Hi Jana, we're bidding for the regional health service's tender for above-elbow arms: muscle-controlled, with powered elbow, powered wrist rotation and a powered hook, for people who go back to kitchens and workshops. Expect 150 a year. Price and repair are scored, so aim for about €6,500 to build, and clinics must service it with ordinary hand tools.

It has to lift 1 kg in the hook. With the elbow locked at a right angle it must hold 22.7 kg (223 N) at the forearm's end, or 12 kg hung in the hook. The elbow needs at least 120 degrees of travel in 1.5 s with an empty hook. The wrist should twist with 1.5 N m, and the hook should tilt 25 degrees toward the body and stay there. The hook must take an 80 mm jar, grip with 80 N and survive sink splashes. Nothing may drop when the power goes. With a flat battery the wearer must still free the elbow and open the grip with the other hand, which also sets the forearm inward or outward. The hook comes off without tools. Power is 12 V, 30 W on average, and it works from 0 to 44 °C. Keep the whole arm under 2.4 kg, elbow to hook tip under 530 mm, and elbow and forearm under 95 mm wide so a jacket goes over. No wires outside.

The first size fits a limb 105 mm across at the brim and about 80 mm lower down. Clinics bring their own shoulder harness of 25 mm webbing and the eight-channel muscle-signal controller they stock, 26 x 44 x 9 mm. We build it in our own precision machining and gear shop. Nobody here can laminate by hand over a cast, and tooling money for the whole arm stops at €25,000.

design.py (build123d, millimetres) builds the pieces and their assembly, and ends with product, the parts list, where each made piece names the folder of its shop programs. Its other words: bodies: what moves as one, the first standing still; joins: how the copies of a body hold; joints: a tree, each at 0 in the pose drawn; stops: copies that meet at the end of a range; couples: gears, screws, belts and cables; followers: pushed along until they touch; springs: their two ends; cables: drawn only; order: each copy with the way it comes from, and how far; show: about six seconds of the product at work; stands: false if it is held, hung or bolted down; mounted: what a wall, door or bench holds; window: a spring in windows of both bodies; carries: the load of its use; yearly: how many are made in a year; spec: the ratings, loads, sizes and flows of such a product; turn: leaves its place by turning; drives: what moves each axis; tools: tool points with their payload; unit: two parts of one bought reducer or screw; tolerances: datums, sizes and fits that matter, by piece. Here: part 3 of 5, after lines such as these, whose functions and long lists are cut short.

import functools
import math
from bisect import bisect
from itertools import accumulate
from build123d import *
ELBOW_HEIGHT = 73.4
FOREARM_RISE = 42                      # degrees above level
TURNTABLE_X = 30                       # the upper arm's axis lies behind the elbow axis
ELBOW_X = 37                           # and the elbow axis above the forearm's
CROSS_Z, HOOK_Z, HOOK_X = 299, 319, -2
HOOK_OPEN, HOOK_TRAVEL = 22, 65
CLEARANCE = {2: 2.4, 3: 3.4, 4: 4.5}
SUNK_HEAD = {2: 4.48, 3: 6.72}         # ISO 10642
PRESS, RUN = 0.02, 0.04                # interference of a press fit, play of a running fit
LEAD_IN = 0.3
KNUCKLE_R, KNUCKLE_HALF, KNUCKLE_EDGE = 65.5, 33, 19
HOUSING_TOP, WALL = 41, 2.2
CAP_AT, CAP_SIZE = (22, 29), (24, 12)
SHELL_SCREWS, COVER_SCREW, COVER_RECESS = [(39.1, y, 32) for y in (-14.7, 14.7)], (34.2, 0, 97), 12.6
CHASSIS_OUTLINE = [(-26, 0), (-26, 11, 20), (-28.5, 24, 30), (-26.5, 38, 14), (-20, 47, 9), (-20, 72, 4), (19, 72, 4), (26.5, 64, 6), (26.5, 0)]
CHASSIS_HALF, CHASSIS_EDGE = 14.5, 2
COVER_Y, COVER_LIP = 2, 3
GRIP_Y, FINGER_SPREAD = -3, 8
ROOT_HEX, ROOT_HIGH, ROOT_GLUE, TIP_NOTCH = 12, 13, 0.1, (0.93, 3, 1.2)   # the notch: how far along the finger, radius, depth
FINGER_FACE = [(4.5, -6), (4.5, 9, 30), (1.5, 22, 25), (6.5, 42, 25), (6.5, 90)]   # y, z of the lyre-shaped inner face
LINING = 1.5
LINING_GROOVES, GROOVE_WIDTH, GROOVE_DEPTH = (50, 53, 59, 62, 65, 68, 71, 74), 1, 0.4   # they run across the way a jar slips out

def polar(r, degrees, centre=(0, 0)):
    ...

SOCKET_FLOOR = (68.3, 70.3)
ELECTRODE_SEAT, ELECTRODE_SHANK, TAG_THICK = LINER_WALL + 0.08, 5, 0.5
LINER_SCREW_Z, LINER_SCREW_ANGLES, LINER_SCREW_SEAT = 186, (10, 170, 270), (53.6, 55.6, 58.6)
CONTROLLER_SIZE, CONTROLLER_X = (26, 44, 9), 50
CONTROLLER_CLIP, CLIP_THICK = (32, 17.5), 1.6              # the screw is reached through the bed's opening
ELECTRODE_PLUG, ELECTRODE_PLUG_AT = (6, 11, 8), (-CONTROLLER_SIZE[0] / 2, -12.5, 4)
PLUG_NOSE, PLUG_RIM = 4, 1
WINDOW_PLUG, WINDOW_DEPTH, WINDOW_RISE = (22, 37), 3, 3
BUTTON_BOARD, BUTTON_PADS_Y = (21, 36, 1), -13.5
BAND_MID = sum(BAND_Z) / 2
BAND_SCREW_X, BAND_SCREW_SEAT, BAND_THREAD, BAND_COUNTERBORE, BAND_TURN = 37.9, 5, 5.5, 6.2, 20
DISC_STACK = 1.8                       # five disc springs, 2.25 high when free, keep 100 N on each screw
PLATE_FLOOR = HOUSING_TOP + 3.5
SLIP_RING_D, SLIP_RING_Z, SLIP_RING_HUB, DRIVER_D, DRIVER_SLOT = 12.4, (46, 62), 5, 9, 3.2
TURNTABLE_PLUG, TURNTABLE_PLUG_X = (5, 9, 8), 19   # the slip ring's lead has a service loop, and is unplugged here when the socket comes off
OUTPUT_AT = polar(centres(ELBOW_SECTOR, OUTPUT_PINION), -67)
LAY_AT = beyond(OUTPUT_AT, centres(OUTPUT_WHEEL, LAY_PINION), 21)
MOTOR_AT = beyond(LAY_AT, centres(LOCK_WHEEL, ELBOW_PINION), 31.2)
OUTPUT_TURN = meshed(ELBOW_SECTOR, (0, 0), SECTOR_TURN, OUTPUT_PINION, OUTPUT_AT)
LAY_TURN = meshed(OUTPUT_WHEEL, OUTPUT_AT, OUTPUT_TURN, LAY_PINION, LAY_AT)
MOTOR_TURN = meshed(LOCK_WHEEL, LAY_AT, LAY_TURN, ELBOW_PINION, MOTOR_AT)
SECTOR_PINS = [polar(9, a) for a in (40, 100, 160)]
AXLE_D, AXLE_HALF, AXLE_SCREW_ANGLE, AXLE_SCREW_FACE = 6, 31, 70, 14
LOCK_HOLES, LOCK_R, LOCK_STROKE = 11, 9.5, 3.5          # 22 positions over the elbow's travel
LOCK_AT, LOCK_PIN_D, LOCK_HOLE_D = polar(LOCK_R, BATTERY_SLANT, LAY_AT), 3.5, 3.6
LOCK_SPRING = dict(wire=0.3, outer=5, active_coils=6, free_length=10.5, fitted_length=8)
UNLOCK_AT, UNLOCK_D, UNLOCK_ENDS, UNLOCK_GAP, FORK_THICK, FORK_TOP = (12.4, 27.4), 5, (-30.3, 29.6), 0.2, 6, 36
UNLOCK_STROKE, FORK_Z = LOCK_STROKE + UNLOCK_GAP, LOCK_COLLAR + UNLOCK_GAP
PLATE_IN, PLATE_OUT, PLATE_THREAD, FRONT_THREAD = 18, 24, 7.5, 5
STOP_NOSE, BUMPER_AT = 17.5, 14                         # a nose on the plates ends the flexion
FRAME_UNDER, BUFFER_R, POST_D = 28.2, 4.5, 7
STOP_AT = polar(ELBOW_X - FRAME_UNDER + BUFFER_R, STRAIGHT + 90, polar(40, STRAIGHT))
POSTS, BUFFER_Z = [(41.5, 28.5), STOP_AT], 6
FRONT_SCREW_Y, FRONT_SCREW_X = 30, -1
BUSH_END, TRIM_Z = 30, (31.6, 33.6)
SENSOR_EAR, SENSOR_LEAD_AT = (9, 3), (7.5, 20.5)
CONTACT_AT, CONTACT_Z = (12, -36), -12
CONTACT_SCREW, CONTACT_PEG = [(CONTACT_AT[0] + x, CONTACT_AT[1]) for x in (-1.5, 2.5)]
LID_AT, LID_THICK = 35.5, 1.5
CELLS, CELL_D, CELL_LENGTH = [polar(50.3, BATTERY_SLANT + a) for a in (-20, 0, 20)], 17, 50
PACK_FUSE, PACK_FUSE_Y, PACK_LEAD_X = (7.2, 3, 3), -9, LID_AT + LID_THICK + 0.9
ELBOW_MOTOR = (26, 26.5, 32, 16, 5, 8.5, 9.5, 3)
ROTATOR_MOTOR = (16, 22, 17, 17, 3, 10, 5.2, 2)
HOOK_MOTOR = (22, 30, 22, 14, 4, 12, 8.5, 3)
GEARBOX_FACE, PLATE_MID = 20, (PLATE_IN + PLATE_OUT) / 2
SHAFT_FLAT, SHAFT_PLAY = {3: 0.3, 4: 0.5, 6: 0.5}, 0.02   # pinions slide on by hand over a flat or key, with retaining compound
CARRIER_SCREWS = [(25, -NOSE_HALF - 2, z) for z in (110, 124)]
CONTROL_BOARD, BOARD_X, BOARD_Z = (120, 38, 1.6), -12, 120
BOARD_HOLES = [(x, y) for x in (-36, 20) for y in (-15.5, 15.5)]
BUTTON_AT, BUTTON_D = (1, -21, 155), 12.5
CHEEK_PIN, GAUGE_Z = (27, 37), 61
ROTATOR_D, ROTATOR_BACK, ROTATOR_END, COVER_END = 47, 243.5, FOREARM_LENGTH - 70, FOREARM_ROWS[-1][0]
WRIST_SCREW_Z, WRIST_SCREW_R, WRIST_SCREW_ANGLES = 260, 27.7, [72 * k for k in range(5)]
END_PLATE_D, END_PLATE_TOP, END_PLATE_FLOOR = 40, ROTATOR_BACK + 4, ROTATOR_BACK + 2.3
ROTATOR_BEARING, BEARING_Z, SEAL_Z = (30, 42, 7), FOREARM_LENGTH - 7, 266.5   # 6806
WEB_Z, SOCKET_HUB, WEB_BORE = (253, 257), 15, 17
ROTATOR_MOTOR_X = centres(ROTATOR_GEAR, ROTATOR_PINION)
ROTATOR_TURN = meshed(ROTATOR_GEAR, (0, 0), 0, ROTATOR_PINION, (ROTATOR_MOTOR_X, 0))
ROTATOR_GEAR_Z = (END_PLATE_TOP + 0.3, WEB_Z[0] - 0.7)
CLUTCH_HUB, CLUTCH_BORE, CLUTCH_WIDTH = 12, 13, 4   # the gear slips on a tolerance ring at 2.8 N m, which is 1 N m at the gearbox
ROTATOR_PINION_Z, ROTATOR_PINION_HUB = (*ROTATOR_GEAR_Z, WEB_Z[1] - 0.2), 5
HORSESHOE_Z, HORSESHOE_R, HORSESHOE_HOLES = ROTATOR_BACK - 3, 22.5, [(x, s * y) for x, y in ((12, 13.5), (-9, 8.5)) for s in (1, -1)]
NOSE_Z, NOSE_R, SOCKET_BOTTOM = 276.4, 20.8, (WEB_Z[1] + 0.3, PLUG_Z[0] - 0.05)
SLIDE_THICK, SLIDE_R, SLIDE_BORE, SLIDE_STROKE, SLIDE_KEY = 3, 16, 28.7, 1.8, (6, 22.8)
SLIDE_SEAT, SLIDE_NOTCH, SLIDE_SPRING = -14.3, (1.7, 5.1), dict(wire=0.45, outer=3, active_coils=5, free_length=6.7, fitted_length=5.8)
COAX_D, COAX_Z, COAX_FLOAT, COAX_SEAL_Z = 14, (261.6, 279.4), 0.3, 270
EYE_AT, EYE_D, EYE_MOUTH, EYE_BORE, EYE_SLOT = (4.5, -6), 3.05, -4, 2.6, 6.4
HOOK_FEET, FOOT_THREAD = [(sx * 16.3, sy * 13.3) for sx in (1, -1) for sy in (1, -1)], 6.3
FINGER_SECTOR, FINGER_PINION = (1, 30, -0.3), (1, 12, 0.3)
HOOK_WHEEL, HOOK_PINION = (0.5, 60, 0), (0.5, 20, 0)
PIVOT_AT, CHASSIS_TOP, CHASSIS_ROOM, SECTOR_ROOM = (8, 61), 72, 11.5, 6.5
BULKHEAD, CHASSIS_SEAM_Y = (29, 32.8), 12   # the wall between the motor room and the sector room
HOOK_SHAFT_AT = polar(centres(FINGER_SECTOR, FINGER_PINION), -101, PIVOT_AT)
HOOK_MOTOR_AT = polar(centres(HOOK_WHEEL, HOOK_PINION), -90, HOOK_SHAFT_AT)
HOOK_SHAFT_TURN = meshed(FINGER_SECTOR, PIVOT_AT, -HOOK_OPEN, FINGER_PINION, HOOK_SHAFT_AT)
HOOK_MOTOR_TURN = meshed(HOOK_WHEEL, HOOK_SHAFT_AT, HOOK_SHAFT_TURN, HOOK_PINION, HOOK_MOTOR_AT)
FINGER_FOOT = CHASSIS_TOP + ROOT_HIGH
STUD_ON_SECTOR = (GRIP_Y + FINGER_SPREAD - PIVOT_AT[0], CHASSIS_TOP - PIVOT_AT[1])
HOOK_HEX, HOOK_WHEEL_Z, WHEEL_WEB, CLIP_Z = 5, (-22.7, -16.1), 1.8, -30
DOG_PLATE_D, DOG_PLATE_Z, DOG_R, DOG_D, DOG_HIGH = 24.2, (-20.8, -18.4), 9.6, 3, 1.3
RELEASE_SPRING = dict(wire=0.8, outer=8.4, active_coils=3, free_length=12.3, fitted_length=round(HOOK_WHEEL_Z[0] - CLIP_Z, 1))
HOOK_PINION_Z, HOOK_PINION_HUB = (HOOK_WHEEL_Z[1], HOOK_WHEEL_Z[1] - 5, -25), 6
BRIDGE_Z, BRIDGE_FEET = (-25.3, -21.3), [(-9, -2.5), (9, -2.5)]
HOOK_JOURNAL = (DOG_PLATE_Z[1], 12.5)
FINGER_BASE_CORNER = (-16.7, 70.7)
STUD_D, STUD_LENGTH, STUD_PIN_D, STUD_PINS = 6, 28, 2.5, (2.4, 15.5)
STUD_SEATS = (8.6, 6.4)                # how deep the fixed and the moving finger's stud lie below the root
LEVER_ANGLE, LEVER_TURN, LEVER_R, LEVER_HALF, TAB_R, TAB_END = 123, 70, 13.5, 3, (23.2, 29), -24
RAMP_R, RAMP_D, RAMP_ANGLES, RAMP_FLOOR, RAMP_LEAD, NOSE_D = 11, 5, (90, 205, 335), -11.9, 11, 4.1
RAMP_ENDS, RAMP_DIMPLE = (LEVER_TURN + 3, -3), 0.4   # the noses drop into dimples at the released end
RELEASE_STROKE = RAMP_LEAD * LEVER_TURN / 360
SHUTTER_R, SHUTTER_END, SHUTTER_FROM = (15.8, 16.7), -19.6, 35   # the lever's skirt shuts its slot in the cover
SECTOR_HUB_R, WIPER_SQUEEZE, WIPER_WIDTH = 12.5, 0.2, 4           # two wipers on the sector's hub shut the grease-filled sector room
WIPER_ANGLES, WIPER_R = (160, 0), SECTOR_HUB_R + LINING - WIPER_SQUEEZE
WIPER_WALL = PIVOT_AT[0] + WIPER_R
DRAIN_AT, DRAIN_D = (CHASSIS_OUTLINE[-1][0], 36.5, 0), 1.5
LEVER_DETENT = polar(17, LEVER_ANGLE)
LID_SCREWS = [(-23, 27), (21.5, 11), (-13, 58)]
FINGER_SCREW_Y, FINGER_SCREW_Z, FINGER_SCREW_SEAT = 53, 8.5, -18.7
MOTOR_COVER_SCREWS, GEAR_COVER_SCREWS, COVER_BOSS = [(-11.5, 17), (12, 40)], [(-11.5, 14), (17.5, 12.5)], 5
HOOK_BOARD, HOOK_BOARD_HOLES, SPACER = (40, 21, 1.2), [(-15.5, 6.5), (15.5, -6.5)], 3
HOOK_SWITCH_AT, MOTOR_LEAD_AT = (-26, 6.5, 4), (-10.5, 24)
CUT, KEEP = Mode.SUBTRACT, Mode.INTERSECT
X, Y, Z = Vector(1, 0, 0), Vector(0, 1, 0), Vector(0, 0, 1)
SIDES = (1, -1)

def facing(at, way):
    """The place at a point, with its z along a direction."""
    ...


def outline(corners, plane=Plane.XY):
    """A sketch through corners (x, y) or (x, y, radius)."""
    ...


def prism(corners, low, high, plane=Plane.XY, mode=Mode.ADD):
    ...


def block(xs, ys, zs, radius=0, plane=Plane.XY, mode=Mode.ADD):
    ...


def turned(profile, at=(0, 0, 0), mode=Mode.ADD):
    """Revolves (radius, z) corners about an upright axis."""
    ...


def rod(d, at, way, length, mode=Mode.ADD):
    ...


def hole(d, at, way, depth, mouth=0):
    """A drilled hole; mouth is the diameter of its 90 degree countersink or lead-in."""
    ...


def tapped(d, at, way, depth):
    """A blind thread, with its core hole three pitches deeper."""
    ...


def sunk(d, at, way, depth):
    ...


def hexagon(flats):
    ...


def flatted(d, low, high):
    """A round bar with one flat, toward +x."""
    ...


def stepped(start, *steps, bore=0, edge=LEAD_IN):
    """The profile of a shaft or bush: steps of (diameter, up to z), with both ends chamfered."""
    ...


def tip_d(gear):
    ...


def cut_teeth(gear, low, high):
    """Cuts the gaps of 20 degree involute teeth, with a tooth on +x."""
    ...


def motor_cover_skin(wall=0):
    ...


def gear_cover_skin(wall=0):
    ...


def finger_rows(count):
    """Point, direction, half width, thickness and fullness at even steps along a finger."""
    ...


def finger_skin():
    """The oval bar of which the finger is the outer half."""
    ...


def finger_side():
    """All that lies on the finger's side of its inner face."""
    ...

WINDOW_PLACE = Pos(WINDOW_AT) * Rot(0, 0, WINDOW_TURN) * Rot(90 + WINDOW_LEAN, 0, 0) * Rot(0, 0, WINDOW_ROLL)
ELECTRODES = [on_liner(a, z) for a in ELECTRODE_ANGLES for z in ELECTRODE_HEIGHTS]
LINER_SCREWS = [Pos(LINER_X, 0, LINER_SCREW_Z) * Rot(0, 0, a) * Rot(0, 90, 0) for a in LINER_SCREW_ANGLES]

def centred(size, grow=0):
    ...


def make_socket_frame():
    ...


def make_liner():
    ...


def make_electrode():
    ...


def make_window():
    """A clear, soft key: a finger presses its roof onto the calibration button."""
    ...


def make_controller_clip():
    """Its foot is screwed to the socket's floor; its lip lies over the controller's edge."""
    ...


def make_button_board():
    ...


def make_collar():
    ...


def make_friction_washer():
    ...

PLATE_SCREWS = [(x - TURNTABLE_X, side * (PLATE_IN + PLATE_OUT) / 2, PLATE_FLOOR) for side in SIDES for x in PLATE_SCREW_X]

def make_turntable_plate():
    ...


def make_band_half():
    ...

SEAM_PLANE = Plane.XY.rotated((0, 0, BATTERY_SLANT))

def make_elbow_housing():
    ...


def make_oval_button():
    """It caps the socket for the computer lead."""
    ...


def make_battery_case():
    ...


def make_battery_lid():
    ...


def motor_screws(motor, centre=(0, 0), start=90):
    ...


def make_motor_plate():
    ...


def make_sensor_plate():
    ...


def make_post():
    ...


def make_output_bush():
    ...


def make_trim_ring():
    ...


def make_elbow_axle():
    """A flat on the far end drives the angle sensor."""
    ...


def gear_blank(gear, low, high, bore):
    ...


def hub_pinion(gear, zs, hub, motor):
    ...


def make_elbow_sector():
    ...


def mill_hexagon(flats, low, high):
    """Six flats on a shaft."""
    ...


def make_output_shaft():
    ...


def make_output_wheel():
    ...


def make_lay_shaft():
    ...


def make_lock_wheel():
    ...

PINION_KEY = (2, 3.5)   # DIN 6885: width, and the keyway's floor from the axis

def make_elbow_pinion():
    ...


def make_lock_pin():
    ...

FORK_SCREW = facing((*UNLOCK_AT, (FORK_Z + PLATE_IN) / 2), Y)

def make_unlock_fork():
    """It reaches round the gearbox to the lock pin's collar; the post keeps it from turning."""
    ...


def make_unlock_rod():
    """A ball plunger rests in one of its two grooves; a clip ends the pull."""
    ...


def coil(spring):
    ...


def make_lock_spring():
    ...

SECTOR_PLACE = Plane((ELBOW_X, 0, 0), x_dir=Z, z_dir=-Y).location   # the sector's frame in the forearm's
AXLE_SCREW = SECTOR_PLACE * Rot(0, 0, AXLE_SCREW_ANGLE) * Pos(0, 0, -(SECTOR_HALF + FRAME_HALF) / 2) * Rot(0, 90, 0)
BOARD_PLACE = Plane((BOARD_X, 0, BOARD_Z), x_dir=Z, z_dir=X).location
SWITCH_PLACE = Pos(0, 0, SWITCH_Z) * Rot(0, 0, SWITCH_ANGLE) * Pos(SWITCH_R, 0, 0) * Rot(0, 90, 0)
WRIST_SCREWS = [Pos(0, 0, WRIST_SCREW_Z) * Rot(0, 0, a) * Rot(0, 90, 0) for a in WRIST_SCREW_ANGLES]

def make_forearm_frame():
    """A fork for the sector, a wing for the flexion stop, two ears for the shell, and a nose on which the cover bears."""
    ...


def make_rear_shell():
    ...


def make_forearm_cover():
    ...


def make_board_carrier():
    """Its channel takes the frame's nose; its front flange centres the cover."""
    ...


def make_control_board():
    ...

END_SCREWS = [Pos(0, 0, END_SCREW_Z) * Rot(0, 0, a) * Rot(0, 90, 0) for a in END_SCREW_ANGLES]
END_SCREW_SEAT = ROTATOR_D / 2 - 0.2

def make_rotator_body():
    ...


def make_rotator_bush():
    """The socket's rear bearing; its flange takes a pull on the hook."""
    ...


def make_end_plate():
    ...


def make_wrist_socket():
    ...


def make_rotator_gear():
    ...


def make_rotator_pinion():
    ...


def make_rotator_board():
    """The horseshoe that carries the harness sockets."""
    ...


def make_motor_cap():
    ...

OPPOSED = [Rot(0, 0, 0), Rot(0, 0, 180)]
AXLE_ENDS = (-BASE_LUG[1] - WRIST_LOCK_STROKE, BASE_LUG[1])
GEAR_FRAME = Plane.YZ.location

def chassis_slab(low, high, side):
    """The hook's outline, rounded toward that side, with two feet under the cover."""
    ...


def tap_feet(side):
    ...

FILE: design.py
def make_hook_chassis():
    roof, opened, (dry, wet) = FINGER_BASE_CORNER[1], math.radians(HOOK_TRAVEL), BULKHEAD
    stop = [(x, PIVOT_AT[1] + ((x - PIVOT_AT[0]) * math.cos(opened) - STUD_ON_SECTOR[0] - ROOT_HEX / 2) / math.sin(opened)) for x in (WIPER_WALL, 30)]
    with BuildPart() as chassis:
        add(chassis_slab(-CHASSIS_ROOM, CHASSIS_HALF, 1))
        prism([(-23.5, -5), (-23.5, 19, 3.2), (-19.5, 24, 3), (-19.5, dry, 3.2), (24, dry, 3.2), (24, 18, 3.2), (18.5, 13.5, 2), (18.5, 8.5, 2),
               (24, 6, 3.2), (24, -5)], -CHASSIS_ROOM, CHASSIS_ROOM, mode=CUT)
        prism([(-19.5, wet, 3.2), (-19.5, 38, 4), (FINGER_BASE_CORNER[0], 45, 4), (*FINGER_BASE_CORNER, 3.2), (-4.1, roof, 2.6), (-4.1, 62, 3.2), (-8.5, 58, 3),
               (-8.5, wet, 3.2)], -CHASSIS_ROOM, CHASSIS_ROOM, mode=CUT)
        prism([(-12, wet), (24, wet, 3.2), (24, 56.5, 2.6), (WIPER_WALL, 58.5, 0.5), *stop, (30, 80), (-4, 80), (-4, roof), (-12, roof)],
              -CHASSIS_ROOM, SECTOR_ROOM, mode=CUT)
        block((-30, CHASSIS_OUTLINE[0][0] + 0.2), (CHASSIS_SEAM_Y - 0.5, CHASSIS_SEAM_Y + 0.5), (-CHASSIS_HALF, CHASSIS_HALF), mode=CUT)
        hole(5 - PRESS, (*PIVOT_AT, SECTOR_ROOM), Z, 9, 5 + 2 * LEAD_IN)
        hole(8, (*HOOK_SHAFT_AT, SECTOR_ROOM), Z, 7, 8 + 2 * LEAD_IN)
        hole(HOOK_MOTOR[0] + 0.6, (*HOOK_MOTOR_AT, -CHASSIS_ROOM), Z, CHASSIS_ROOM + CHASSIS_HALF)
        hole(4, (*MOTOR_LEAD_AT, CHASSIS_ROOM), Z, 3)
        hole(STUD_D + 0.1, (GRIP_Y - FINGER_SPREAD, CHASSIS_TOP, 0), -Y, 4, STUD_D + 0.8)
        hole(5, HOOK_SWITCH_AT, X, 3)
        hole(DRAIN_D, DRAIN_AT, -X, 3)
        for side in SIDES:
            hole(CLEARANCE[2], (FINGER_SCREW_SEAT, FINGER_SCREW_Y, side * FINGER_SCREW_Z), X, 2)
            hole(4.5, (FINGER_SCREW_SEAT, FINGER_SCREW_Y, side * FINGER_SCREW_Z), -X, 3)
        for at in LID_SCREWS[:2]:
            tapped(2, (*at, -CHASSIS_ROOM), Z, 6)
        for at in MOTOR_COVER_SCREWS:
            hole(2, (*at, CHASSIS_HALF), -Z, 8)
        tap_feet(1)
    return chassis.part


def ramp():
    """A round-bottomed groove that winds out of the lid, from +x clockwise."""
    r, (shallow, deep) = RAMP_D / 2, RAMP_ENDS
    centre = RAMP_FLOOR - r - RAMP_LEAD * deep / 360
    with BuildSketch(Plane.XZ) as section:
        with Locations((RAMP_R, centre)):
            Ellipse(r, r * math.hypot(1, RAMP_LEAD / (2 * math.pi * RAMP_R)))
            Rectangle(RAMP_D, 3, align=(Align.CENTER, Align.MAX))
    helix = Rot(180, 0, 0) * Edge.make_helix(RAMP_LEAD, RAMP_LEAD * (shallow - deep) / 360, RAMP_R, (0, 0, -centre))
    return Solid.sweep(section.sketch.face(), Wire([helix]), is_frenet=True)


def ramp_floor(angle, turn):
    return Vector(*polar(RAMP_R, angle - turn, HOOK_SHAFT_AT), RAMP_FLOOR - RAMP_LEAD * turn / 360)


HOOK_MOTOR_SCREWS = motor_screws(HOOK_MOTOR, HOOK_MOTOR_AT, -90)
BRIDGE_SCREWS = [(HOOK_MOTOR_AT[0] + x, HOOK_MOTOR_AT[1] + y) for x, y in BRIDGE_FEET]
LEVER_PLUNGER = Vector(HOOK_SHAFT_AT) + (*LEVER_DETENT, -CHASSIS_HALF)


def make_hook_lid():
    pad = BULKHEAD[1] + 0.2
    with BuildPart() as lid:
        add(chassis_slab(-CHASSIS_HALF, -CHASSIS_ROOM, -1))
        prism([(-8.3, pad, 3), (23.9, pad, 3.4), (23.9, 56, 2.6), (WIPER_WALL - 0.1, 58, 3.2), (WIPER_WALL - 0.1, 66.5, 5), (17.5, 70.6, 3),
               (-4.1, 70.6, 1), (-4.1, 62, 3.2), (-8.3, 58, 3)], -CHASSIS_ROOM, -SECTOR_ROOM)
        hole(5, (*PIVOT_AT, -SECTOR_ROOM), -Z, 9, 5 + 2 * LEAD_IN)
        hole(8, (*HOOK_SHAFT_AT, -SECTOR_ROOM), -Z, 9, 8 + 2 * LEAD_IN)
        hole(6.5, (*HOOK_MOTOR_AT, -CHASSIS_HALF), Z, 3)
        hole(3, LEVER_PLUNGER, Z, 9)
        for at in LID_SCREWS + HOOK_MOTOR_SCREWS:
            sunk(2, (*at, -CHASSIS_HALF), Z, 3)
        for at in BRIDGE_SCREWS:
            sunk(2, (*at, -CHASSIS_ROOM), -Z, 3)
        for at in GEAR_COVER_SCREWS:
            hole(2, (*at, -CHASSIS_HALF), Z, 3)
        for angle in RAMP_ANGLES:
            add(Pos(HOOK_SHAFT_AT) * Rot(0, 0, angle - RAMP_ENDS[1]) * ramp(), mode=CUT)
            for turn, deeper in ((RAMP_ENDS[1], 0.05), (LEVER_TURN, RAMP_DIMPLE)):
                turned([(0, 0), (RAMP_D / 2 + 0.02, 0, RAMP_D / 2), (RAMP_D / 2 + 0.02, -5), (0, -5)], ramp_floor(angle, turn) + Z * deeper, CUT)
        tap_feet(-1)
    return lid.part


def make_pinion_bridge():
    """The hook pinion's outer bearing."""
    (top, under), (x, y), r = BRIDGE_Z, BRIDGE_FEET[1], 2.5
    with BuildPart() as bridge:
        prism([(-x - r, y - r, 2.4), (x + r, y - r, 2.4), (x + r, y + r, 2.4), (3, 4.2, 4), (-3, 4.2, 4), (-x - r, y + r, 2.4)], top, -CHASSIS_HALF)
        block((r - x, x - r), (-10, 10), (under, -CHASSIS_HALF), mode=CUT)
        hole(HOOK_PINION_HUB, (0, 0, under), -Z, 5, HOOK_PINION_HUB + 2 * LEAD_IN)
        for at in BRIDGE_FEET:
            tapped(2, (*at, -CHASSIS_HALF), -Z, 6)
    return bridge.part


def make_hook_board():
    with BuildPart() as board:
        block(*centred(HOOK_BOARD), (0, HOOK_BOARD[2]), 1.5)
        block((EYE_AT[1] - 2.5, EYE_AT[1] + 2.5), (-15, -4), (0, HOOK_BOARD[2]), 1.5, mode=CUT)
        for at in HOOK_BOARD_HOLES:
            hole(2.4, at, Z, 2)
    return board.part


def make_finger_base():
    left, top = FINGER_BASE_CORNER
    seat = [polar(WIPER_WIDTH / 2 + 0.2, WIPER_ANGLES[0] + 90 * side, polar(WIPER_R, WIPER_ANGLES[0], PIVOT_AT)) for side in SIDES]
    with BuildPart() as base:
        prism([(left, 49, 1), (-8.7, 49, 1), (-8.7, 61.5, 3.2), *seat, (seat[1][0], top, 2.7), (left, top, 3.4)], -CHASSIS_ROOM, CHASSIS_ROOM - 0.1)
        hole(STUD_D, (GRIP_Y - FINGER_SPREAD, CHASSIS_TOP, 0), -Y, STUD_SEATS[0] + 0.3)
        hole(STUD_PIN_D - PRESS, (GRIP_Y - FINGER_SPREAD, CHASSIS_TOP - STUD_SEATS[0] + STUD_PINS[0], -12), Z, 24)
        tapped(2, (*LID_SCREWS[2], -CHASSIS_ROOM), Z, 6)
        for side in SIDES:
            hole(2, (left, FINGER_SCREW_Y, side * FINGER_SCREW_Z), X, 9)
    return base.part


def finger_sector_blank():
    return gear_blank(FINGER_SECTOR, 0.2 - SECTOR_ROOM, SECTOR_ROOM - 0.2, 7)


def finger_sector_body():
    x, top = STUD_ON_SECTOR
    with BuildSketch() as shape:
        Circle(SECTOR_HUB_R)
        add(outline([(0, 0), (22, -7.5), (22, -22), (-9, -22)]))
        fillet([v for v in shape.vertices() if math.hypot(v.X, v.Y) < SECTOR_HUB_R + 0.1 and v.Y < -1], 3.2)
        add(outline([(-9, 0), (0, 0), (0, top), (-9, top, 2)]))   # the stud's boss stays inside the root circle, clear of the hob
        split(bisect_by=Plane.XZ.offset(-top))
    with BuildPart() as body:
        add(finger_sector_blank())
        extrude(shape.sketch, 8, both=True, mode=KEEP)
        hole(STUD_D, (x, top, 0), -Y, STUD_SEATS[1] + 0.3, STUD_D + 2 * LEAD_IN)
        hole(STUD_PIN_D - PRESS, (x, top - STUD_SEATS[1] + STUD_PINS[0], -8), Z, 16)
    return body.part


def make_finger_sector():
    with BuildPart() as sector:
        add(finger_sector_body())
        cut_teeth(FINGER_SECTOR, -SECTOR_ROOM, SECTOR_ROOM)
    return sector.part


def hook_shaft_blank():
    half, tail = SECTOR_ROOM - 0.15, HOOK_HEX - 0.06
    with BuildPart() as blank:
        turned(stepped(CLIP_Z - 1.7, (tail, CLIP_Z - 0.8), (4, CLIP_Z), (tail, DOG_PLATE_Z[0]), (5.7, HOOK_JOURNAL[0]), (6 - RUN, -half),
                       (tip_d(FINGER_PINION), half), (6 - RUN, HOOK_JOURNAL[1])))
    return blank.part


def make_hook_shaft():
    with BuildPart() as shaft:
        add(hook_shaft_blank())
        cut_teeth(FINGER_PINION, -SECTOR_ROOM, SECTOR_ROOM)
        mill_hexagon(HOOK_HEX + PRESS, *DOG_PLATE_Z)
    return shaft.part


def dog_plate_blank():
    with BuildPart() as blank:
        turned(stepped(DOG_PLATE_Z[0] - DOG_HIGH, (DOG_PLATE_D - 0.06, DOG_PLATE_Z[1]), bore=HOOK_HEX - 0.5, edge=0.2))
    return blank.part


def make_dog_plate():
    """Fast on the shaft; the wheel drives it by three dogs, far enough out to slide free under a full grip."""
    with BuildPart() as plate:
        add(dog_plate_blank())
        hole(DOG_PLATE_D, (0, 0, DOG_PLATE_Z[0]), -Z, DOG_HIGH)
        for k in range(3):
            rod(DOG_D - 0.1, (*polar(DOG_R, 120 * k), DOG_PLATE_Z[0]), -Z, DOG_HIGH)
        prism(hexagon(HOOK_HEX), *DOG_PLATE_Z, mode=CUT)
    return plate.part


def hook_wheel_blank():
    with BuildPart() as blank:
        add(gear_blank(HOOK_WHEEL, *HOOK_WHEEL_Z, HOOK_HEX))
        hole(DOG_PLATE_D, (0, 0, HOOK_WHEEL_Z[1]), -Z, HOOK_WHEEL_Z[1] - HOOK_WHEEL_Z[0] - WHEEL_WEB, DOG_PLATE_D + 2 * LEAD_IN)
    return blank.part


DOG_HOLES = [(*polar(DOG_R, 60 * k), HOOK_WHEEL_Z[0]) for k in range(6)]


def make_hook_wheel():
    with BuildPart() as wheel:
        add(hook_wheel_blank())
        cut_teeth(HOOK_WHEEL, *HOOK_WHEEL_Z)
        for at in DOG_HOLES:
            hole(DOG_D, at, Z, WHEEL_WEB)
    return wheel.part


def make_hook_pinion():
    return hub_pinion(HOOK_PINION, HOOK_PINION_Z, HOOK_PINION_HUB, HOOK_MOTOR)


def make_release_lever():
    """Turned about the shaft, it climbs the lid's ramps and lifts the wheel off the dogs, which frees the finger."""
    face, under, arm = HOOK_WHEEL_Z[1], -CHASSIS_HALF, Plane.XY.rotated((0, 0, LEVER_ANGLE))
    with BuildPart() as shutter:
        turned([(0, under), (SHUTTER_R[1], under), (SHUTTER_R[1], SHUTTER_END), (SHUTTER_R[0], SHUTTER_END), (SHUTTER_R[0], face), (0, face)])
        heel = polar(LEVER_R, SHUTTER_FROM - 35)
        prism([(0, 0), heel, polar(35, SHUTTER_FROM + 55, heel), polar(40, LEVER_ANGLE + 9)], SHUTTER_END, under, mode=KEEP)
    with BuildPart() as lever:
        rod(2 * LEVER_R, (0, 0, face), Z, under - face)
        block((0, TAB_R[1] - 1), (-LEVER_HALF, LEVER_HALF), (face, under), plane=arm)
        add(shutter.part)
        for r, side, radius in ((LEVER_R, 1, 5.2), (SHUTTER_R[1], -1, 1.1)):
            fillet(lever.edges().filter_by(Axis.Z).sort_by_distance(arm.from_local_coords((r, side * LEVER_HALF, under)))[0], radius)
        block(TAB_R, (-LEVER_HALF, LEVER_HALF), (TAB_END, under), 0.8, arm)
        for angle in RAMP_ANGLES:
            turned([(0, under), (NOSE_D / 2, under), (NOSE_D / 2, RAMP_FLOOR, 2), (0, RAMP_FLOOR)], (*polar(RAMP_R, angle), 0))
        hole(6.1, (0, 0, under), -Z, 3)
        hole(1.5, (*LEVER_DETENT, under), -Z, 0.9)
    return lever.part


def make_release_spring():
    return coil(RELEASE_SPRING)

def hook_cover(skin, side, screws):
    """Like lid and plate, it is bedded in flange sealant"""
    face = side * CHASSIS_HALF
    with BuildPart() as room:
        add(skin(1.6))
        if side < 0:   # the wall follows the lever's skirt
            block((SHUTTER_END - 1, 0), (-30, 30), (HOOK_SHAFT_AT[1] + 5, 70), mode=CUT)
            rod(2 * SHUTTER_R[1] + 0.6, (face + 1, *HOOK_SHAFT_AT), -X, face + 1.4 - SHUTTER_END + RELEASE_STROKE)
        for y, z in screws:
            hole(6.6, (face - 2 * side, y, z), side * X, 30)
    with BuildPart() as cover:
        add(skin())
        if side < 0:   # a groove sets off the lip
            block((face - COVER_LIP - 0.7, face - COVER_LIP), (-30, 30), (-1, 70), mode=CUT)
            add(skin(0.4).split(Plane.YZ.offset(face - 1), Keep.BOTTOM).split(Plane.XY))
        add(room.part.split(Plane.XY.offset(1.4)), mode=CUT)
        for y, z in screws:
            hole(CLEARANCE[2], (face, y, z), side * X, COVER_BOSS)
            hole(4.4, (face + side * COVER_BOSS, y, z), side * X, 25)
        for x, y in (f for f in HOOK_FEET if f[0] * side > 0):
            block((0, x - HOOK_X + side * 3.3), (y - 3.3, y + 3.3), (-1, 9.3), mode=CUT)
        if side < 0:
            hole(7, (CLIP_Z, *HOOK_SHAFT_AT), -X, 2.3)
            lever = GEAR_FRAME * Pos(HOOK_SHAFT_AT) * Rot(0, 0, LEVER_ANGLE - LEVER_TURN) * Plane.YZ.location
            rest, freed = HOOK_WHEEL_Z[1] - 0.4, HOOK_WHEEL_Z[1] - 0.4 - RELEASE_STROKE
            prism([(-LEVER_HALF, -13), (-LEVER_HALF, freed), (6, freed), (23, rest), (23, -13)], 2, 30, Plane(lever), CUT)
            block((-LEVER_HALF - 0.8, 0), (freed, -13), (2, SHUTTER_R[1] + 0.8), plane=Plane(lever), mode=CUT)
    return cover.part


def make_motor_cover():
    return hook_cover(motor_cover_skin, 1, MOTOR_COVER_SCREWS)


def make_gear_cover():
    return hook_cover(gear_cover_skin, -1, GEAR_COVER_SCREWS)


def finger_stud_blank():
    with BuildPart() as blank:
        turned(stepped(0, (STUD_D - RUN, STUD_LENGTH)))
    return blank.part


def make_finger_stud():
    with BuildPart() as stud:
        add(finger_stud_blank())
        for z in STUD_PINS:
            hole(STUD_PIN_D + 0.05, (-STUD_D, 0, z), X, 2 * STUD_D)
    return stud.part


@functools.cache
def finger_casting():
    """The hook on its hexagonal root, with a notch across the tip."""
    (share, radius, depth), rows = TIP_NOTCH, finger_rows(101)
    at, way, _, thick, _ = rows[round(100 * share)]
    with BuildPart() as root:
        turned([(0, ROOT_GLUE - ROOT_HIGH), (6.3, ROOT_GLUE - ROOT_HIGH), (6.3, -2), (5.5, 0), (0, 0)])
        mill_hexagon(ROOT_HEX, -ROOT_HIGH, 0)
    with BuildPart() as casting:
        add(finger_skin())
        add(finger_side(), mode=KEEP)
        add(root.part)
        hole(2 * radius, at + Y * (FINGER_FACE[-1][0] - thick - radius + depth) - way.cross(Y) * 6, way.cross(Y), 12)
    return casting.part


def drilled_finger(seat):
    with BuildPart() as finger:
        add(finger_casting())
        hole(STUD_D, (0, 0, -ROOT_HIGH), Z, STUD_LENGTH - seat + 0.3, STUD_D + 2 * LEAD_IN)
        hole(STUD_PIN_D - PRESS, (-8, 0, STUD_PINS[1] - seat - ROOT_HIGH), X, 16)
    return finger.part


def make_fixed_finger():
    return drilled_finger(STUD_SEATS[0])


def make_moving_finger():
    with BuildPart() as finger:
        add(drilled_finger(STUD_SEATS[1]))
        mirror(about=Plane.XZ, mode=Mode.REPLACE)
    return finger.part


def make_lining():
    *rows, (tip, *_) = [row for row in finger_rows(47) if row[0].Z > FINGER_FACE[3][1] + 5]
    edges = [[(at.X + side * way.Z * (half - 0.5), at.Z - side * way.X * (half - 0.5)) for at, way, half, *_ in rows] for side in SIDES]
    with BuildPart() as lining:
        with BuildSketch():
            with BuildLine():
                for edge in edges:
                    Spline(*edge)
                Line(edges[0][0], edges[1][0])
                ThreePointArc(edges[0][-1], (tip.X, tip.Z), edges[1][-1])
            make_face()
        extrude(amount=LINING, dir=Z)
        for z in LINING_GROOVES:   # in both faces, so that one shape fits either finger
            for face in (0, LINING):
                block((-50, 30), (z, z + GROOVE_WIDTH), (face - GROOVE_DEPTH, face + GROOVE_DEPTH), mode=CUT)
    return lining.part


def make_sector_wiper():
    with BuildPart() as wiper:
        block(*centred((2 * SECTOR_ROOM, WIPER_WIDTH)), (0, LINING))
    return wiper.part


# ======================================================================= bought parts
def cross_recess(d, top):
    for plane in (Plane.XZ, Plane.YZ):
        prism([(-0.6 * d, top), (0.6 * d, top), (0.15 * d, top - 0.5 * d), (-0.15 * d, top - 0.5 * d)], -0.12 * d, 0.12 * d, plane, CUT)


def make_screw(kind, d, length):
    """kind: sunk (ISO 10642), cap (ISO 4762), button (ISO 7380), pan (ISO 7045), set (ISO 4026); with a cross recess: cross (countersunk) or wafer."""
    r = d / 2
    if kind in ("sunk", "cross"):
        head = [(r, r - SUNK_HEAD[d] / 2), (SUNK_HEAD[d] / 2, 0)]
    else:
        head = {"cap": [(r, 0), (0.85 * d + 0.2, 0), (0.85 * d + 0.2, d, 0.2)], "set": [(r, 0)], "wafer": [(r, 0), (1.5 * d, 0), (1.5 * d, 1.2, 0.8)],
                "button": [(r, 0), (0.95 * d, 0), (0.95 * d, 0.55 * d, 0.48 * d)], "pan": [(r, 0), (d, 0), (d, 0.8 * d, 0.45 * d)]}[kind]
    top = head[-1][1]
    with BuildPart() as screw:
        turned([(0, -length), (0.8 * r, -length), (r, 0.2 * r - length), *head, (0, top)])
        if kind in ("pan", "cross", "wafer"):
            cross_recess(d, top)
        else:
            prism(hexagon(d * (0.5 if kind == "set" else 0.7)), top - 0.4 * d, top, mode=CUT)
    return screw.part


def make_ring(bore, outside, length):
    with BuildPart() as ring:
        rod(outside, (0, 0, 0), Z, length)
        hole(bore, (0, 0, 0), Z, length)
    return ring.part


def make_dowel(d, length):
    with BuildPart() as pin:
        turned(stepped(0, (d, length)))
    return pin.part


def make_o_ring(bore, cord):
    with BuildPart() as ring:
        Torus((bore + cord) / 2, cord / 2)
    return ring.part


def make_clip(bore, outside, thick, mouth):
    with BuildPart() as clip:
        add(make_ring(bore, outside, thick))
        block((0, outside), (-mouth / 2, mouth / 2), (0, thick), mode=CUT)
    return clip.part


def make_disc_stack(count=5, thick=0.3):
    """Disc springs, face to face."""
    step, ways = DISC_STACK / count, [(1.6, 2.8), (3, 1.8)]
    edges = [[(edge, 0), *[c for k in range(1 + n, count, 2) for c in ((edge, k * step - step + thick), (root, k * step), (edge, k * step + step - thick))],
              (edge, DISC_STACK)] for n, (edge, root) in enumerate(ways)]
    with BuildPart() as stack:
        turned(edges[0] + edges[1][::-1])
    return stack.part


def make_electrode_nut():
    with BuildPart() as nut:
        prism(hexagon(5.5), 0, 1.5)
        hole(3, (0, 0, 0), Z, 2)
    return nut.part


def make_liner_nut():
    with BuildPart() as nut:
        turned([(1.5, -1), (4.5, -1, 0.8), (4.5, 0), (2.25, 0), (2.25, 4.5), (1.5, 4.5)])
    return nut.part


def make_box(size, radius=0):
    with BuildPart() as box:
        block(*centred(size), (0, size[2]), radius)
    return box.part


def make_plug(size):
    """Its nose points to -z; one cut corner keys it."""
    with BuildPart() as plug:
        add(make_box(size, 0.5))
        add(plug_nose(size, PRESS))
    return plug.part


def plug_nose(size, grow=0):
    (x0, x1), (y0, y1) = centred(size, grow - PLUG_RIM)
    with BuildPart() as nose:
        prism([(x0, y0), (x1, y0), (x1, y1 - 1), (x1 - 1, y1), (x0, y1)], -PLUG_NOSE, 0)
    return nose.part


ELECTRODE_INLET = Pos(ELECTRODE_PLUG_AT) * Rot(0, -90, 0)


def make_pattern_controller():
    with BuildPart() as controller:
        add(make_box(CONTROLLER_SIZE, 4))
        add(ELECTRODE_INLET * plug_nose(ELECTRODE_PLUG), mode=CUT)
    return controller.part


def make_turntable_socket():
    with BuildPart() as socket:
        block(*centred(TURNTABLE_PLUG), (-TURNTABLE_PLUG[2], 0), 0.5)
        add(plug_nose(TURNTABLE_PLUG), mode=CUT)
    return socket.part


def make_thumb_screw():
    """DIN 464, M3 x 6."""
    with BuildPart() as knob:
        turned(stepped(-6, (3, 0), (6, 5), (12, 7.5)))
    return knob.part


def make_gearbox(motor):
    """The ring gear's case; its mounting face is z = 0."""
    d, length, _, _, shaft, *_ = motor
    with BuildPart() as case:
        turned([(shaft / 2 + 0.04, 0), (d / 2, 0, 0.3), (d / 2, -length), (1.1, -length), (1.1, 1.5 - length), (d / 2 - 2, 1.5 - length),
                (d / 2 - 2, -6), (shaft / 2 + 0.04, -6)])
        for at in motor_screws(motor):
            hole(2, at, -Z, 4.5)
    return case.part


def make_gearbox_output(motor, key=False):
    """Planet carrier and shaft, with a key or a flat for the pinion."""
    d, length, _, _, shaft, reach, *_ = motor
    with BuildPart() as output:
        turned(stepped(5 - length, (d - 5, -6.1), (shaft - SHAFT_PLAY, reach)))
        if key:
            block((0, PINION_KEY[1] - 0.2), (-PINION_KEY[0] / 2, PINION_KEY[0] / 2), (reach - 4, reach - 0.4))
        else:
            block(((shaft - SHAFT_PLAY) / 2 - SHAFT_FLAT[shaft], shaft), (-shaft, shaft), (3, reach), mode=CUT)
    return output.part


def make_stator(motor):
    _, start, d, length, *_ = motor
    end = -start - length
    with BuildPart() as stator:
        turned([(1.02, -start), (d / 2, -start), (d / 2, end, 0.6), (1.02, end), (1.02, end + 1.5), (0.33 * d + 0.3, end + 1.5),
                (0.33 * d + 0.3, -start - 1.5), (1.02, -start - 1.5)])
    return stator.part


def make_rotor(motor):
    """Magnet, shaft and the gearbox's sun."""
    _, start, d, length, *_ = motor
    with BuildPart() as rotor:
        turned(stepped(-start - length, (2, 1.6 - start - length), (0.66 * d, -start - 1.6), (2, 1.8 - start), (4, 4.7 - start)))
    return rotor.part


def make_solenoid():
    with BuildPart() as solenoid:
        rod(10, (0, 0, 0), -Z, PLATE_IN)
        hole(4.1, (0, 0, 0), -Z, 9 + LOCK_STROKE)
        hole(2, (0, 0, -PLATE_IN), Z, 4.8)
    return solenoid.part


def make_plunger():
    with BuildPart() as plunger:
        turned(stepped(-9, (4, LOCK_SPRING["fitted_length"]), (2, LOCK_SPRING["fitted_length"] + 3.5)))
    return plunger.part


def make_angle_sensor():
    with BuildPart() as sensor:
        rod(14, (0, 0, 0), -Z, 3)
        prism([(0, -4), (SENSOR_EAR[0] + 3, 0, 2), (SENSOR_EAR[0] + 3, 7, 2), (0, 6)], -1.2, 0)
        hole(8.1, (0, 0, 0), -Z, 3)
        hole(11, (0, 0, -0.9), -Z, 1.2)
        hole(CLEARANCE[2], SENSOR_EAR, -Z, 3)
    return sensor.part


def make_sensor_wiper():
    with BuildPart() as wiper:
        turned(stepped(-3, (8, -2), (10.6, -1), (8, -0.2), edge=0.1))
        add(flatted(AXLE_D, -3, 0), mode=CUT)
    return wiper.part


def make_battery_socket():
    with BuildPart() as socket:
        block((-4, 4), (-3.5, 3.5), (-6, 6))
        hole(2, (-1.5, 0, -6), Z, 5)
        for z in (-3.5, 0, 3.5):
            hole(1.6, (4, 0, z), -X, 3.6, 2.8)
        rod(1.45, (CONTACT_PEG[0] - CONTACT_AT[0], 0, -6), -Z, 2)
    return socket.part


def make_battery_plug():
    with BuildPart() as plug:
        block((4.2, 8), (-3.5, 3.5), (-6, 6))
        for z in (-3.5, 0, 3.5):
            add(facing((4.5, 0, z), -X) * make_dowel(1.5, 3.7))
    return plug.part


def make_computer_socket():
    with BuildPart() as socket:
        rod(7, (0, 0, 0), Z, 4)
        for k in range(4):
            hole(1, (*polar(1.8, 90 * k), 4), -Z, 3)
    return socket.part


def make_mode_button():
    with BuildPart() as button:
        turned([(0, -6), (4, -6), (4, 0), (5.6, 0), (5.6, 6.5, 5.4), (0, 6.5)])
    return button.part


def make_power_switch():
    with BuildPart() as switch:
        block((-3.5, 3.5), (-6.2, 6.2), (-3.5, 1.2))
        for y in (-2.5, 0, 2.5):
            block((-2.5, 2.5), (y - 0.9, y + 0.9), (1.2, 3), 0.5)
    return switch.part


def make_hook_switch():
    with BuildPart() as switch:
        turned([(0, -5), (2.5, -5), (2.5, 0), (3.2, 0), (3.2, 1), (2, 1), (2, 3), (3.9, 3), (3.9, 7, 0.8), (2.3, 7), (2.3, 6.2), (1.9, 6.2), (1.9, 6.9, 0.4), (0, 6.9)])
        cross_recess(2, 6.9)
    return switch.part


def make_coaxial_plug():
    rings = [s for z in range(264, 276, 3) for s in ((6, z), (5.4, z + 0.8))]
    with BuildPart() as plug:
        turned(stepped(ROTATOR_BACK - 1, (5, END_PLATE_TOP), (8, END_PLATE_TOP + 4), *rings, (6, 276), edge=0.6))
    return plug.part


def make_coaxial_socket():
    """It floats on an O-ring, so the stem centres it."""
    with BuildPart() as socket:
        turned(stepped(COAX_Z[0], (COAX_D, COAX_SEAL_Z - 1), (12, COAX_SEAL_Z + 1), (COAX_D, COAX_Z[1])))
        hole(6.06, (0, 0, COAX_Z[0]), Z, 15.5, 7.6)
    return socket.part


def make_slip_ring():
    with BuildPart() as capsule:
        turned(stepped(SLIP_RING_Z[0], (SLIP_RING_D, SLIP_RING_Z[1])))
        turned(stepped(SLIP_RING_Z[0] - 1, (SLIP_RING_HUB + 0.1, SLIP_RING_Z[0] + 2), (8.1, SLIP_RING_Z[1] - 2)), mode=CUT)
    return capsule.part


def make_slip_ring_rotor():
    with BuildPart() as rotor:
        turned(stepped(HOUSING_TOP, (SLIP_RING_HUB, SLIP_RING_Z[0] + 2.1), (8, SLIP_RING_Z[1] - 2.1)))
    return rotor.part


def make_ball_plunger():
    with BuildPart() as plunger:
        turned([(0, 0), (0.33, 0), (0.8, 0.5), (1.5, 0.7), (1.5, 6), (0, 6)])
        prism(hexagon(1.5), 4.8, 6, mode=CUT)
    return plunger.part


# ======================================================================= assembly
ELBOW = Pos(0, 0, ELBOW_HEIGHT)
TURNTABLE = ELBOW * Pos(TURNTABLE_X, 0, 0)
DRIVE = ELBOW * Plane.XZ.location
FOREARM = ELBOW * Rot(0, FOREARM_RISE - 90, 0) * Pos(-ELBOW_X, 0, 0)
WRIST = FOREARM * Pos(0, 0, CROSS_Z)
HOOK = FOREARM * Pos(HOOK_X, 0, HOOK_Z)
GEARS = HOOK * GEAR_FRAME
SWING = GEARS * Pos(PIVOT_AT) * Rot(0, 0, -HOOK_OPEN)
SWUNG = SWING * Pos(PIVOT_AT).inverse() * GEAR_FRAME.inverse()
FINGERS = [HOOK * Pos(0, GRIP_Y - FINGER_SPREAD, FINGER_FOOT), SWUNG * Pos(0, GRIP_Y + FINGER_SPREAD, FINGER_FOOT)]
OUTPUT = DRIVE * Pos(OUTPUT_AT) * Rot(0, 0, OUTPUT_TURN)
LAY = DRIVE * Pos(LAY_AT) * Rot(0, 0, LAY_TURN)
ELBOW_UNIT = DRIVE * Pos(*MOTOR_AT, GEARBOX_FACE)
ROTATOR_UNIT = FOREARM * Pos(ROTATOR_MOTOR_X, 0, ROTATOR_BACK)
HOOK_UNIT = GEARS * Pos(*HOOK_MOTOR_AT, -CHASSIS_ROOM) * Rot(180, 0, 0)
HOOK_SHAFT = GEARS * Pos(HOOK_SHAFT_AT) * Rot(0, 0, HOOK_SHAFT_TURN)
HOOK_PINION_PLACE = HOOK_UNIT * Rot(0, 0, -HOOK_MOTOR_TURN)
STUDS = [p * Pos(0, 0, -ROOT_HIGH - seat) for p, seat in zip(FINGERS, STUD_SEATS)]
LATCH_SPRINGS = [FOREARM * t * facing((sum(SLIDE_NOTCH) / 2, SLIDE_SEAT, NOSE_Z + SLIDE_THICK / 2 + 0.05), -Y) for t in OPPOSED]
CONTROLLER = ELBOW * Pos(CONTROLLER_X, 0, SOCKET_FLOOR[1])
TURNTABLE_INLET = TURNTABLE * Plane((TURNTABLE_PLUG_X, 0, PLATE_FLOOR + TURNTABLE_PLUG[0] / 2), x_dir=Z, z_dir=-Y).location
HOOK_BOARD_PLACE = GEARS * Pos(0, SPACER, 0) * Rot(-90, 0, 0)
PACK = DRIVE * SEAM_PLANE.location
BOTH_WAYS = [Rot(0, 0, 0), Rot(180, 0, 0)]
HALF_TURNS = [Rot(0, 0, BAND_TURN), Rot(0, 0, BAND_TURN + 180)]
BAND_SEAT = facing((-BAND_SCREW_X, -BAND_SCREW_SEAT, BAND_MID), -Y)
BUTTONS = [WRIST * Plane((0, y, 0), x_dir=-X * side, z_dir=Y * side).location for y, side in zip(AXLE_ENDS, (-1, 1))]

if __name__ == "__main__":
    screw, ring = functools.cache(make_screw), functools.cache(make_ring)

    def copies(piece, places):
        return [piece.located(place) for place in places]

    assembly = Compound(children=[
        ELBOW * make_socket_frame(),  # Socket frame-1
        ELBOW * make_liner(),  # Liner-1
        *copies(make_electrode(), [ELBOW * p * Pos(0, 0, -ELECTRODE_SEAT) for p in ELECTRODES]),  # Electrode
        *copies(ring(3.2, 9, TAG_THICK), [ELBOW * p for p in ELECTRODES]),  # Electrode tag
        *copies(make_electrode_nut(), [ELBOW * p * Pos(0, 0, TAG_THICK) for p in ELECTRODES]),  # Electrode nut
        *copies(make_liner_nut(), [ELBOW * p * Pos(0, 0, LINER_SCREW_SEAT[0]) for p in LINER_SCREWS]),  # Liner nut
        *copies(screw("button", 3, 6), [ELBOW * p * Pos(0, 0, LINER_SCREW_SEAT[2]) for p in LINER_SCREWS]),  # Liner screw
        CONTROLLER * make_pattern_controller(),  # Pattern controller-1
        CONTROLLER * ELECTRODE_INLET * make_plug(ELECTRODE_PLUG),  # Electrode plug-1
        ELBOW * Pos(*CONTROLLER_CLIP, SOCKET_FLOOR[1]) * make_controller_clip(),  # Controller clip-1
        ELBOW * Pos(*CONTROLLER_CLIP, SOCKET_FLOOR[1] + CLIP_THICK) * screw("pan", 2.2, 6.5),  # Controller screw-1
        ELBOW * WINDOW_PLACE * make_window(),  # Window-1
        ELBOW * WINDOW_PLACE * Pos(0, 0, -WINDOW_DEPTH - BUTTON_BOARD[2]) * make_button_board(),  # Button board-1
        TURNTABLE * make_collar(),  # Collar-1
        TURNTABLE * Pos(0, 0, BAND_MID - 0.5) * make_friction_washer(),  # Friction washer-1
        TURNTABLE * make_turntable_plate(),  # Turntable plate-1
        TURNTABLE * make_slip_ring(),  # Slip ring-1
        TURNTABLE * make_slip_ring_rotor(),  # Slip ring rotor-1
        TURNTABLE * Pos(0, 0, HOUSING_TOP) * ring(SLIP_RING_HUB - 0.1, DRIVER_D + 0.2, PLATE_FLOOR - HOUSING_TOP),  # Slip ring driver-1
        TURNTABLE_INLET * make_turntable_socket(),  # Turntable socket-1
        TURNTABLE_INLET * make_plug(TURNTABLE_PLUG),  # Turntable plug-1
        *copies(make_band_half(), [TURNTABLE * t for t in HALF_TURNS]),  # Band half
        *copies(make_disc_stack(), [TURNTABLE * t * BAND_SEAT for t in HALF_TURNS]),  # Band spring
        *copies(screw("cap", 3, 12), [TURNTABLE * t * BAND_SEAT * Pos(0, 0, DISC_STACK) for t in HALF_TURNS]),  # Band screw
        *copies(screw("sunk", 3, 10), [TURNTABLE * Pos(at) for at in PLATE_SCREWS]),  # Turntable screw
        DRIVE * make_elbow_housing(),  # Elbow housing-1
        DRIVE * Pos(*CAP_AT, KNUCKLE_HALF - 0.8) * make_oval_button(),  # Oval button-1
        DRIVE * Pos(*CAP_AT, 26) * make_computer_socket(),  # Computer socket-1
        *copies(screw("sunk", 2, 8), [DRIVE * facing((FRONT_SCREW_X, FRONT_SCREW_Y, s * PLATE_MID), -X) for s in SIDES]),  # Front screw
        *copies(make_trim_ring(), [DRIVE * Pos(OUTPUT_AT) * t for t in BOTH_WAYS]),  # Trim ring
        *copies(screw("sunk", 3, 8), [DRIVE * Pos(OUTPUT_AT) * t * Pos(0, 0, TRIM_Z[1]) for t in BOTH_WAYS]),  # Trim screw
        DRIVE * make_battery_case(),  # Battery case-1
        DRIVE * make_battery_lid(),  # Battery lid-1
        *copies(make_dowel(CELL_D, CELL_LENGTH), [DRIVE * Pos(*at, -CELL_LENGTH / 2) for at in CELLS]),  # Cell
        PACK * Pos(LID_AT + LID_THICK, 0, 0) * Rot(0, 90, 0) * make_box((40, 12, 3)),  # Protection module-1
        PACK * Pos(LID_AT + LID_THICK, PACK_FUSE_Y, 0) * Rot(0, 90, 0) * make_box(PACK_FUSE),  # Pack fuse-1
        DRIVE * Pos(*CONTACT_AT, CONTACT_Z) * make_battery_plug(),  # Battery plug-1
        DRIVE * Pos(*CONTACT_AT, CONTACT_Z) * make_battery_socket(),  # Battery socket-1
        DRIVE * make_motor_plate(),  # Motor plate-1
        DRIVE * make_sensor_plate(),  # Sensor plate-1
        *copies(ring(2.4, 4.2, 6), [DRIVE * Pos(*CAP_AT, PLATE_IN), DRIVE * Pos(*SENSOR_LEAD_AT, -PLATE_OUT),
                                    GEARS * Pos(*MOTOR_LEAD_AT, CHASSIS_HALF - 6)]),  # Plate grommet
        *copies(make_post(), [DRIVE * Pos(at) for at in POSTS]),  # Post
        *copies(screw("sunk", 3, 10), [DRIVE * Pos(at) * t * Pos(0, 0, PLATE_OUT) for t in BOTH_WAYS for at in POSTS]),  # Post screw
        *copies(make_o_ring(5, 2), [DRIVE * Pos(*STOP_AT, s * BUFFER_Z) for s in SIDES]),  # Stop buffer
        *copies(ring(AXLE_D, 10, 6), [DRIVE * t * Pos(0, 0, PLATE_IN) for t in BOTH_WAYS]),  # Axle bearing
        *copies(make_output_bush(), [DRIVE * Pos(OUTPUT_AT) * t for t in BOTH_WAYS]),  # Output bush
        DRIVE * Pos(*LAY_AT, PLATE_IN) * ring(8, 10, 6),  # Large bush-1
        DRIVE * Pos(*LAY_AT, -PLATE_OUT) * ring(4, 6, 6),  # Tail bush-1
        *copies(ring(6, 8, 6), [HOOK_SHAFT * t * Pos(0, 0, SECTOR_ROOM) for t in BOTH_WAYS]),  # Small bush
        ELBOW_UNIT * make_stator(ELBOW_MOTOR),  # Elbow stator-1
        ELBOW_UNIT * make_rotor(ELBOW_MOTOR),  # Elbow rotor-1
        ELBOW_UNIT * make_gearbox(ELBOW_MOTOR),  # Elbow gearbox-1
        ELBOW_UNIT * Rot(0, 0, MOTOR_TURN) * make_gearbox_output(ELBOW_MOTOR, key=True),  # Elbow gearbox output-1
        *copies(screw("sunk", 2, 6), [DRIVE * Pos(*at, PLATE_OUT) for at in motor_screws(ELBOW_MOTOR, MOTOR_AT)]),  # Elbow motor screw
        DRIVE * Pos(MOTOR_AT) * Rot(0, 0, MOTOR_TURN) * make_elbow_pinion(),  # Elbow pinion-1
        LAY * make_lay_shaft(),  # Lay shaft-1
        LAY * make_lock_wheel(),  # Lock wheel-1
        OUTPUT * make_output_shaft(),  # Output shaft-1
        OUTPUT * make_output_wheel(),  # Output wheel-1
        DRIVE * Pos(LOCK_AT) * make_solenoid(),  # Lock solenoid-1
        DRIVE * Pos(LOCK_AT) * make_plunger(),  # Lock plunger-1
        DRIVE * Pos(LOCK_AT) * make_lock_spring(),  # Lock spring-1
        DRIVE * Pos(LOCK_AT) * make_lock_pin(),  # Lock pin-1
        DRIVE * make_unlock_fork(),  # Unlock fork-1
        DRIVE * Pos(UNLOCK_AT) * make_unlock_rod(),  # Unlock rod-1
        DRIVE * FORK_SCREW * Pos(0, 0, (UNLOCK_D - RUN) / 2 + 8) * screw("set", 3, 8),  # Fork screw-1
        DRIVE * Pos(*UNLOCK_AT, PLATE_OUT + UNLOCK_STROKE) * Rot(0, 0, -90) * make_clip(3.2, 7, 0.6, 2.7),  # Rod clip-1
        DRIVE * facing((*UNLOCK_AT, UNLOCK_ENDS[0]), -Z) * make_thumb_screw(),  # Unlock knob-1
        *copies(screw("sunk", 2, 10), [DRIVE * facing((*at, -PLATE_OUT), -Z) for at in (LOCK_AT, CONTACT_SCREW)]),  # Plate screw
        DRIVE * Pos(0, 0, -PLATE_OUT) * make_angle_sensor(),  # Angle sensor-1
        DRIVE * Pos(0, 0, -PLATE_OUT) * make_sensor_wiper(),  # Angle sensor rotor-1
        DRIVE * facing((*SENSOR_EAR, -PLATE_OUT - 1.2), -Z) * screw("pan", 2, 6),  # Sensor screw-1
        DRIVE * make_elbow_axle(),  # Elbow axle-1
        FOREARM * make_forearm_frame(),  # Forearm frame-1
        FOREARM * facing((ELBOW_X, PLATE_MID, BUMPER_AT), -X) * make_dowel(3, 4),  # Flexion buffer-1
        FOREARM * SECTOR_PLACE * make_elbow_sector(),  # Elbow sector-1
        *copies(make_dowel(4, 20), [FOREARM * SECTOR_PLACE * Pos(*at, -10) for at in SECTOR_PINS]),  # Sector pin
        FOREARM * AXLE_SCREW * Pos(0, 0, (AXLE_D - RUN) / 2 + 8) * screw("set", 3, 8),  # Axle screw-1
        FOREARM * Pos(FRAME_UNDER, 0, GAUGE_Z) * Rot(0, -90, 0) * make_box((10, 8, 0.5)),  # Load gauge-1
        FOREARM * make_rear_shell(),  # Rear shell-1
        *copies(screw("set", 4, 10), [DRIVE * t * Pos(0, 0, CHEEK_PIN[1]) for t in BOTH_WAYS]),  # Cheek pin
        *copies(screw("sunk", 3, 6), [FOREARM * facing(at, X) for at in SHELL_SCREWS]),  # Shell screw
        FOREARM * make_board_carrier(),  # Board carrier-1
        *copies(screw("button", 3, 8), [FOREARM * facing(at, -Y) for at in CARRIER_SCREWS]),  # Carrier screw
        FOREARM * BOARD_PLACE * make_control_board(),  # Control board-1
        *copies(screw("pan", 2.2, 6.5), [FOREARM * BOARD_PLACE * Pos(*at, CONTROL_BOARD[2]) for at in BOARD_HOLES]),  # Board screw
        FOREARM * SWITCH_PLACE * make_power_switch(),  # Power switch-1
        FOREARM * facing(BUTTON_AT, -Y) * make_mode_button(),  # Mode button-1
        FOREARM * make_forearm_cover(),  # Forearm cover-1
        FOREARM * facing(COVER_SCREW, X) * screw("wafer", 4, 10),  # Cover screw-1
        FOREARM * make_rotator_body(),  # Rotator body-1
        FOREARM * Pos(0, 0, SEAL_Z) * make_o_ring(44.5, 1.5),  # Rotator seal-1
        *copies(screw("cross", 3, 10), [FOREARM * p * Pos(0, 0, WRIST_SCREW_R) for p in WRIST_SCREWS]),  # Wrist screw
        FOREARM * Pos(0, 0, BEARING_Z) * ring(36.1, *ROTATOR_BEARING[1:]),  # Rotator bearing outer ring-1
        FOREARM * Pos(0, 0, BEARING_Z) * ring(ROTATOR_BEARING[0], 36, ROTATOR_BEARING[2]),  # Rotator bearing inner ring-1
        FOREARM * make_rotator_bush(),  # Rotator bush-1
        FOREARM * Pos(ROTATOR_MOTOR_X, 0, WEB_Z[0]) * ring(ROTATOR_PINION_HUB, 7, 4),  # Pinion bush-1
        FOREARM * make_wrist_socket(),  # Wrist socket-1
        FOREARM * Pos(0, 0, ROTATOR_GEAR_Z[0] - 0.8) * make_clip(11.4, 14.5, 0.8, 2),  # Retaining ring-1
        FOREARM * Pos(0, 0, ROTATOR_GEAR_Z[0]) * make_clip(CLUTCH_HUB - 2 * PRESS, CLUTCH_BORE + 2 * PRESS, CLUTCH_WIDTH, 0.8),  # Tolerance ring-1
        FOREARM * make_rotator_gear(),  # Rotator gear-1
        FOREARM * make_end_plate(),  # End plate-1

        *copies(screw("sunk", 2, 6), [FOREARM * p * Pos(0, 0, END_SCREW_SEAT) for p in END_SCREWS]),  # End screw
        ROTATOR_UNIT * make_stator(ROTATOR_MOTOR),  # Rotator stator-1
        ROTATOR_UNIT * make_rotor(ROTATOR_MOTOR),  # Rotator rotor-1
        ROTATOR_UNIT * make_gearbox(ROTATOR_MOTOR),  # Rotator gearbox-1
        ROTATOR_UNIT * Rot(0, 0, ROTATOR_TURN) * make_gearbox_output(ROTATOR_MOTOR),  # Rotator gearbox output-1
        *copies(screw("sunk", 2, 8), [FOREARM * Pos(*at, END_PLATE_TOP) for at in motor_screws(ROTATOR_MOTOR, (ROTATOR_MOTOR_X, 0))]),  # Rotator motor screw
        FOREARM * Pos(ROTATOR_MOTOR_X, 0, ROTATOR_PINION_Z[0]) * Rot(0, 0, ROTATOR_TURN) * make_rotator_pinion(),  # Rotator pinion-1
        FOREARM * make_coaxial_plug(),  # Coaxial plug-1
        *copies(ring(2.2, 4, SPACER), [FOREARM * Pos(*at, HORSESHOE_Z) for at in HORSESHOE_HOLES]
                + [HOOK_BOARD_PLACE * Pos(*at, -SPACER) for at in HOOK_BOARD_HOLES]),  # Spacer
        FOREARM * Pos(0, 0, HORSESHOE_Z) * Rot(180, 0, 0) * make_rotator_board(),  # Rotator board-1
        FOREARM * make_motor_cap(),  # Motor cap-1
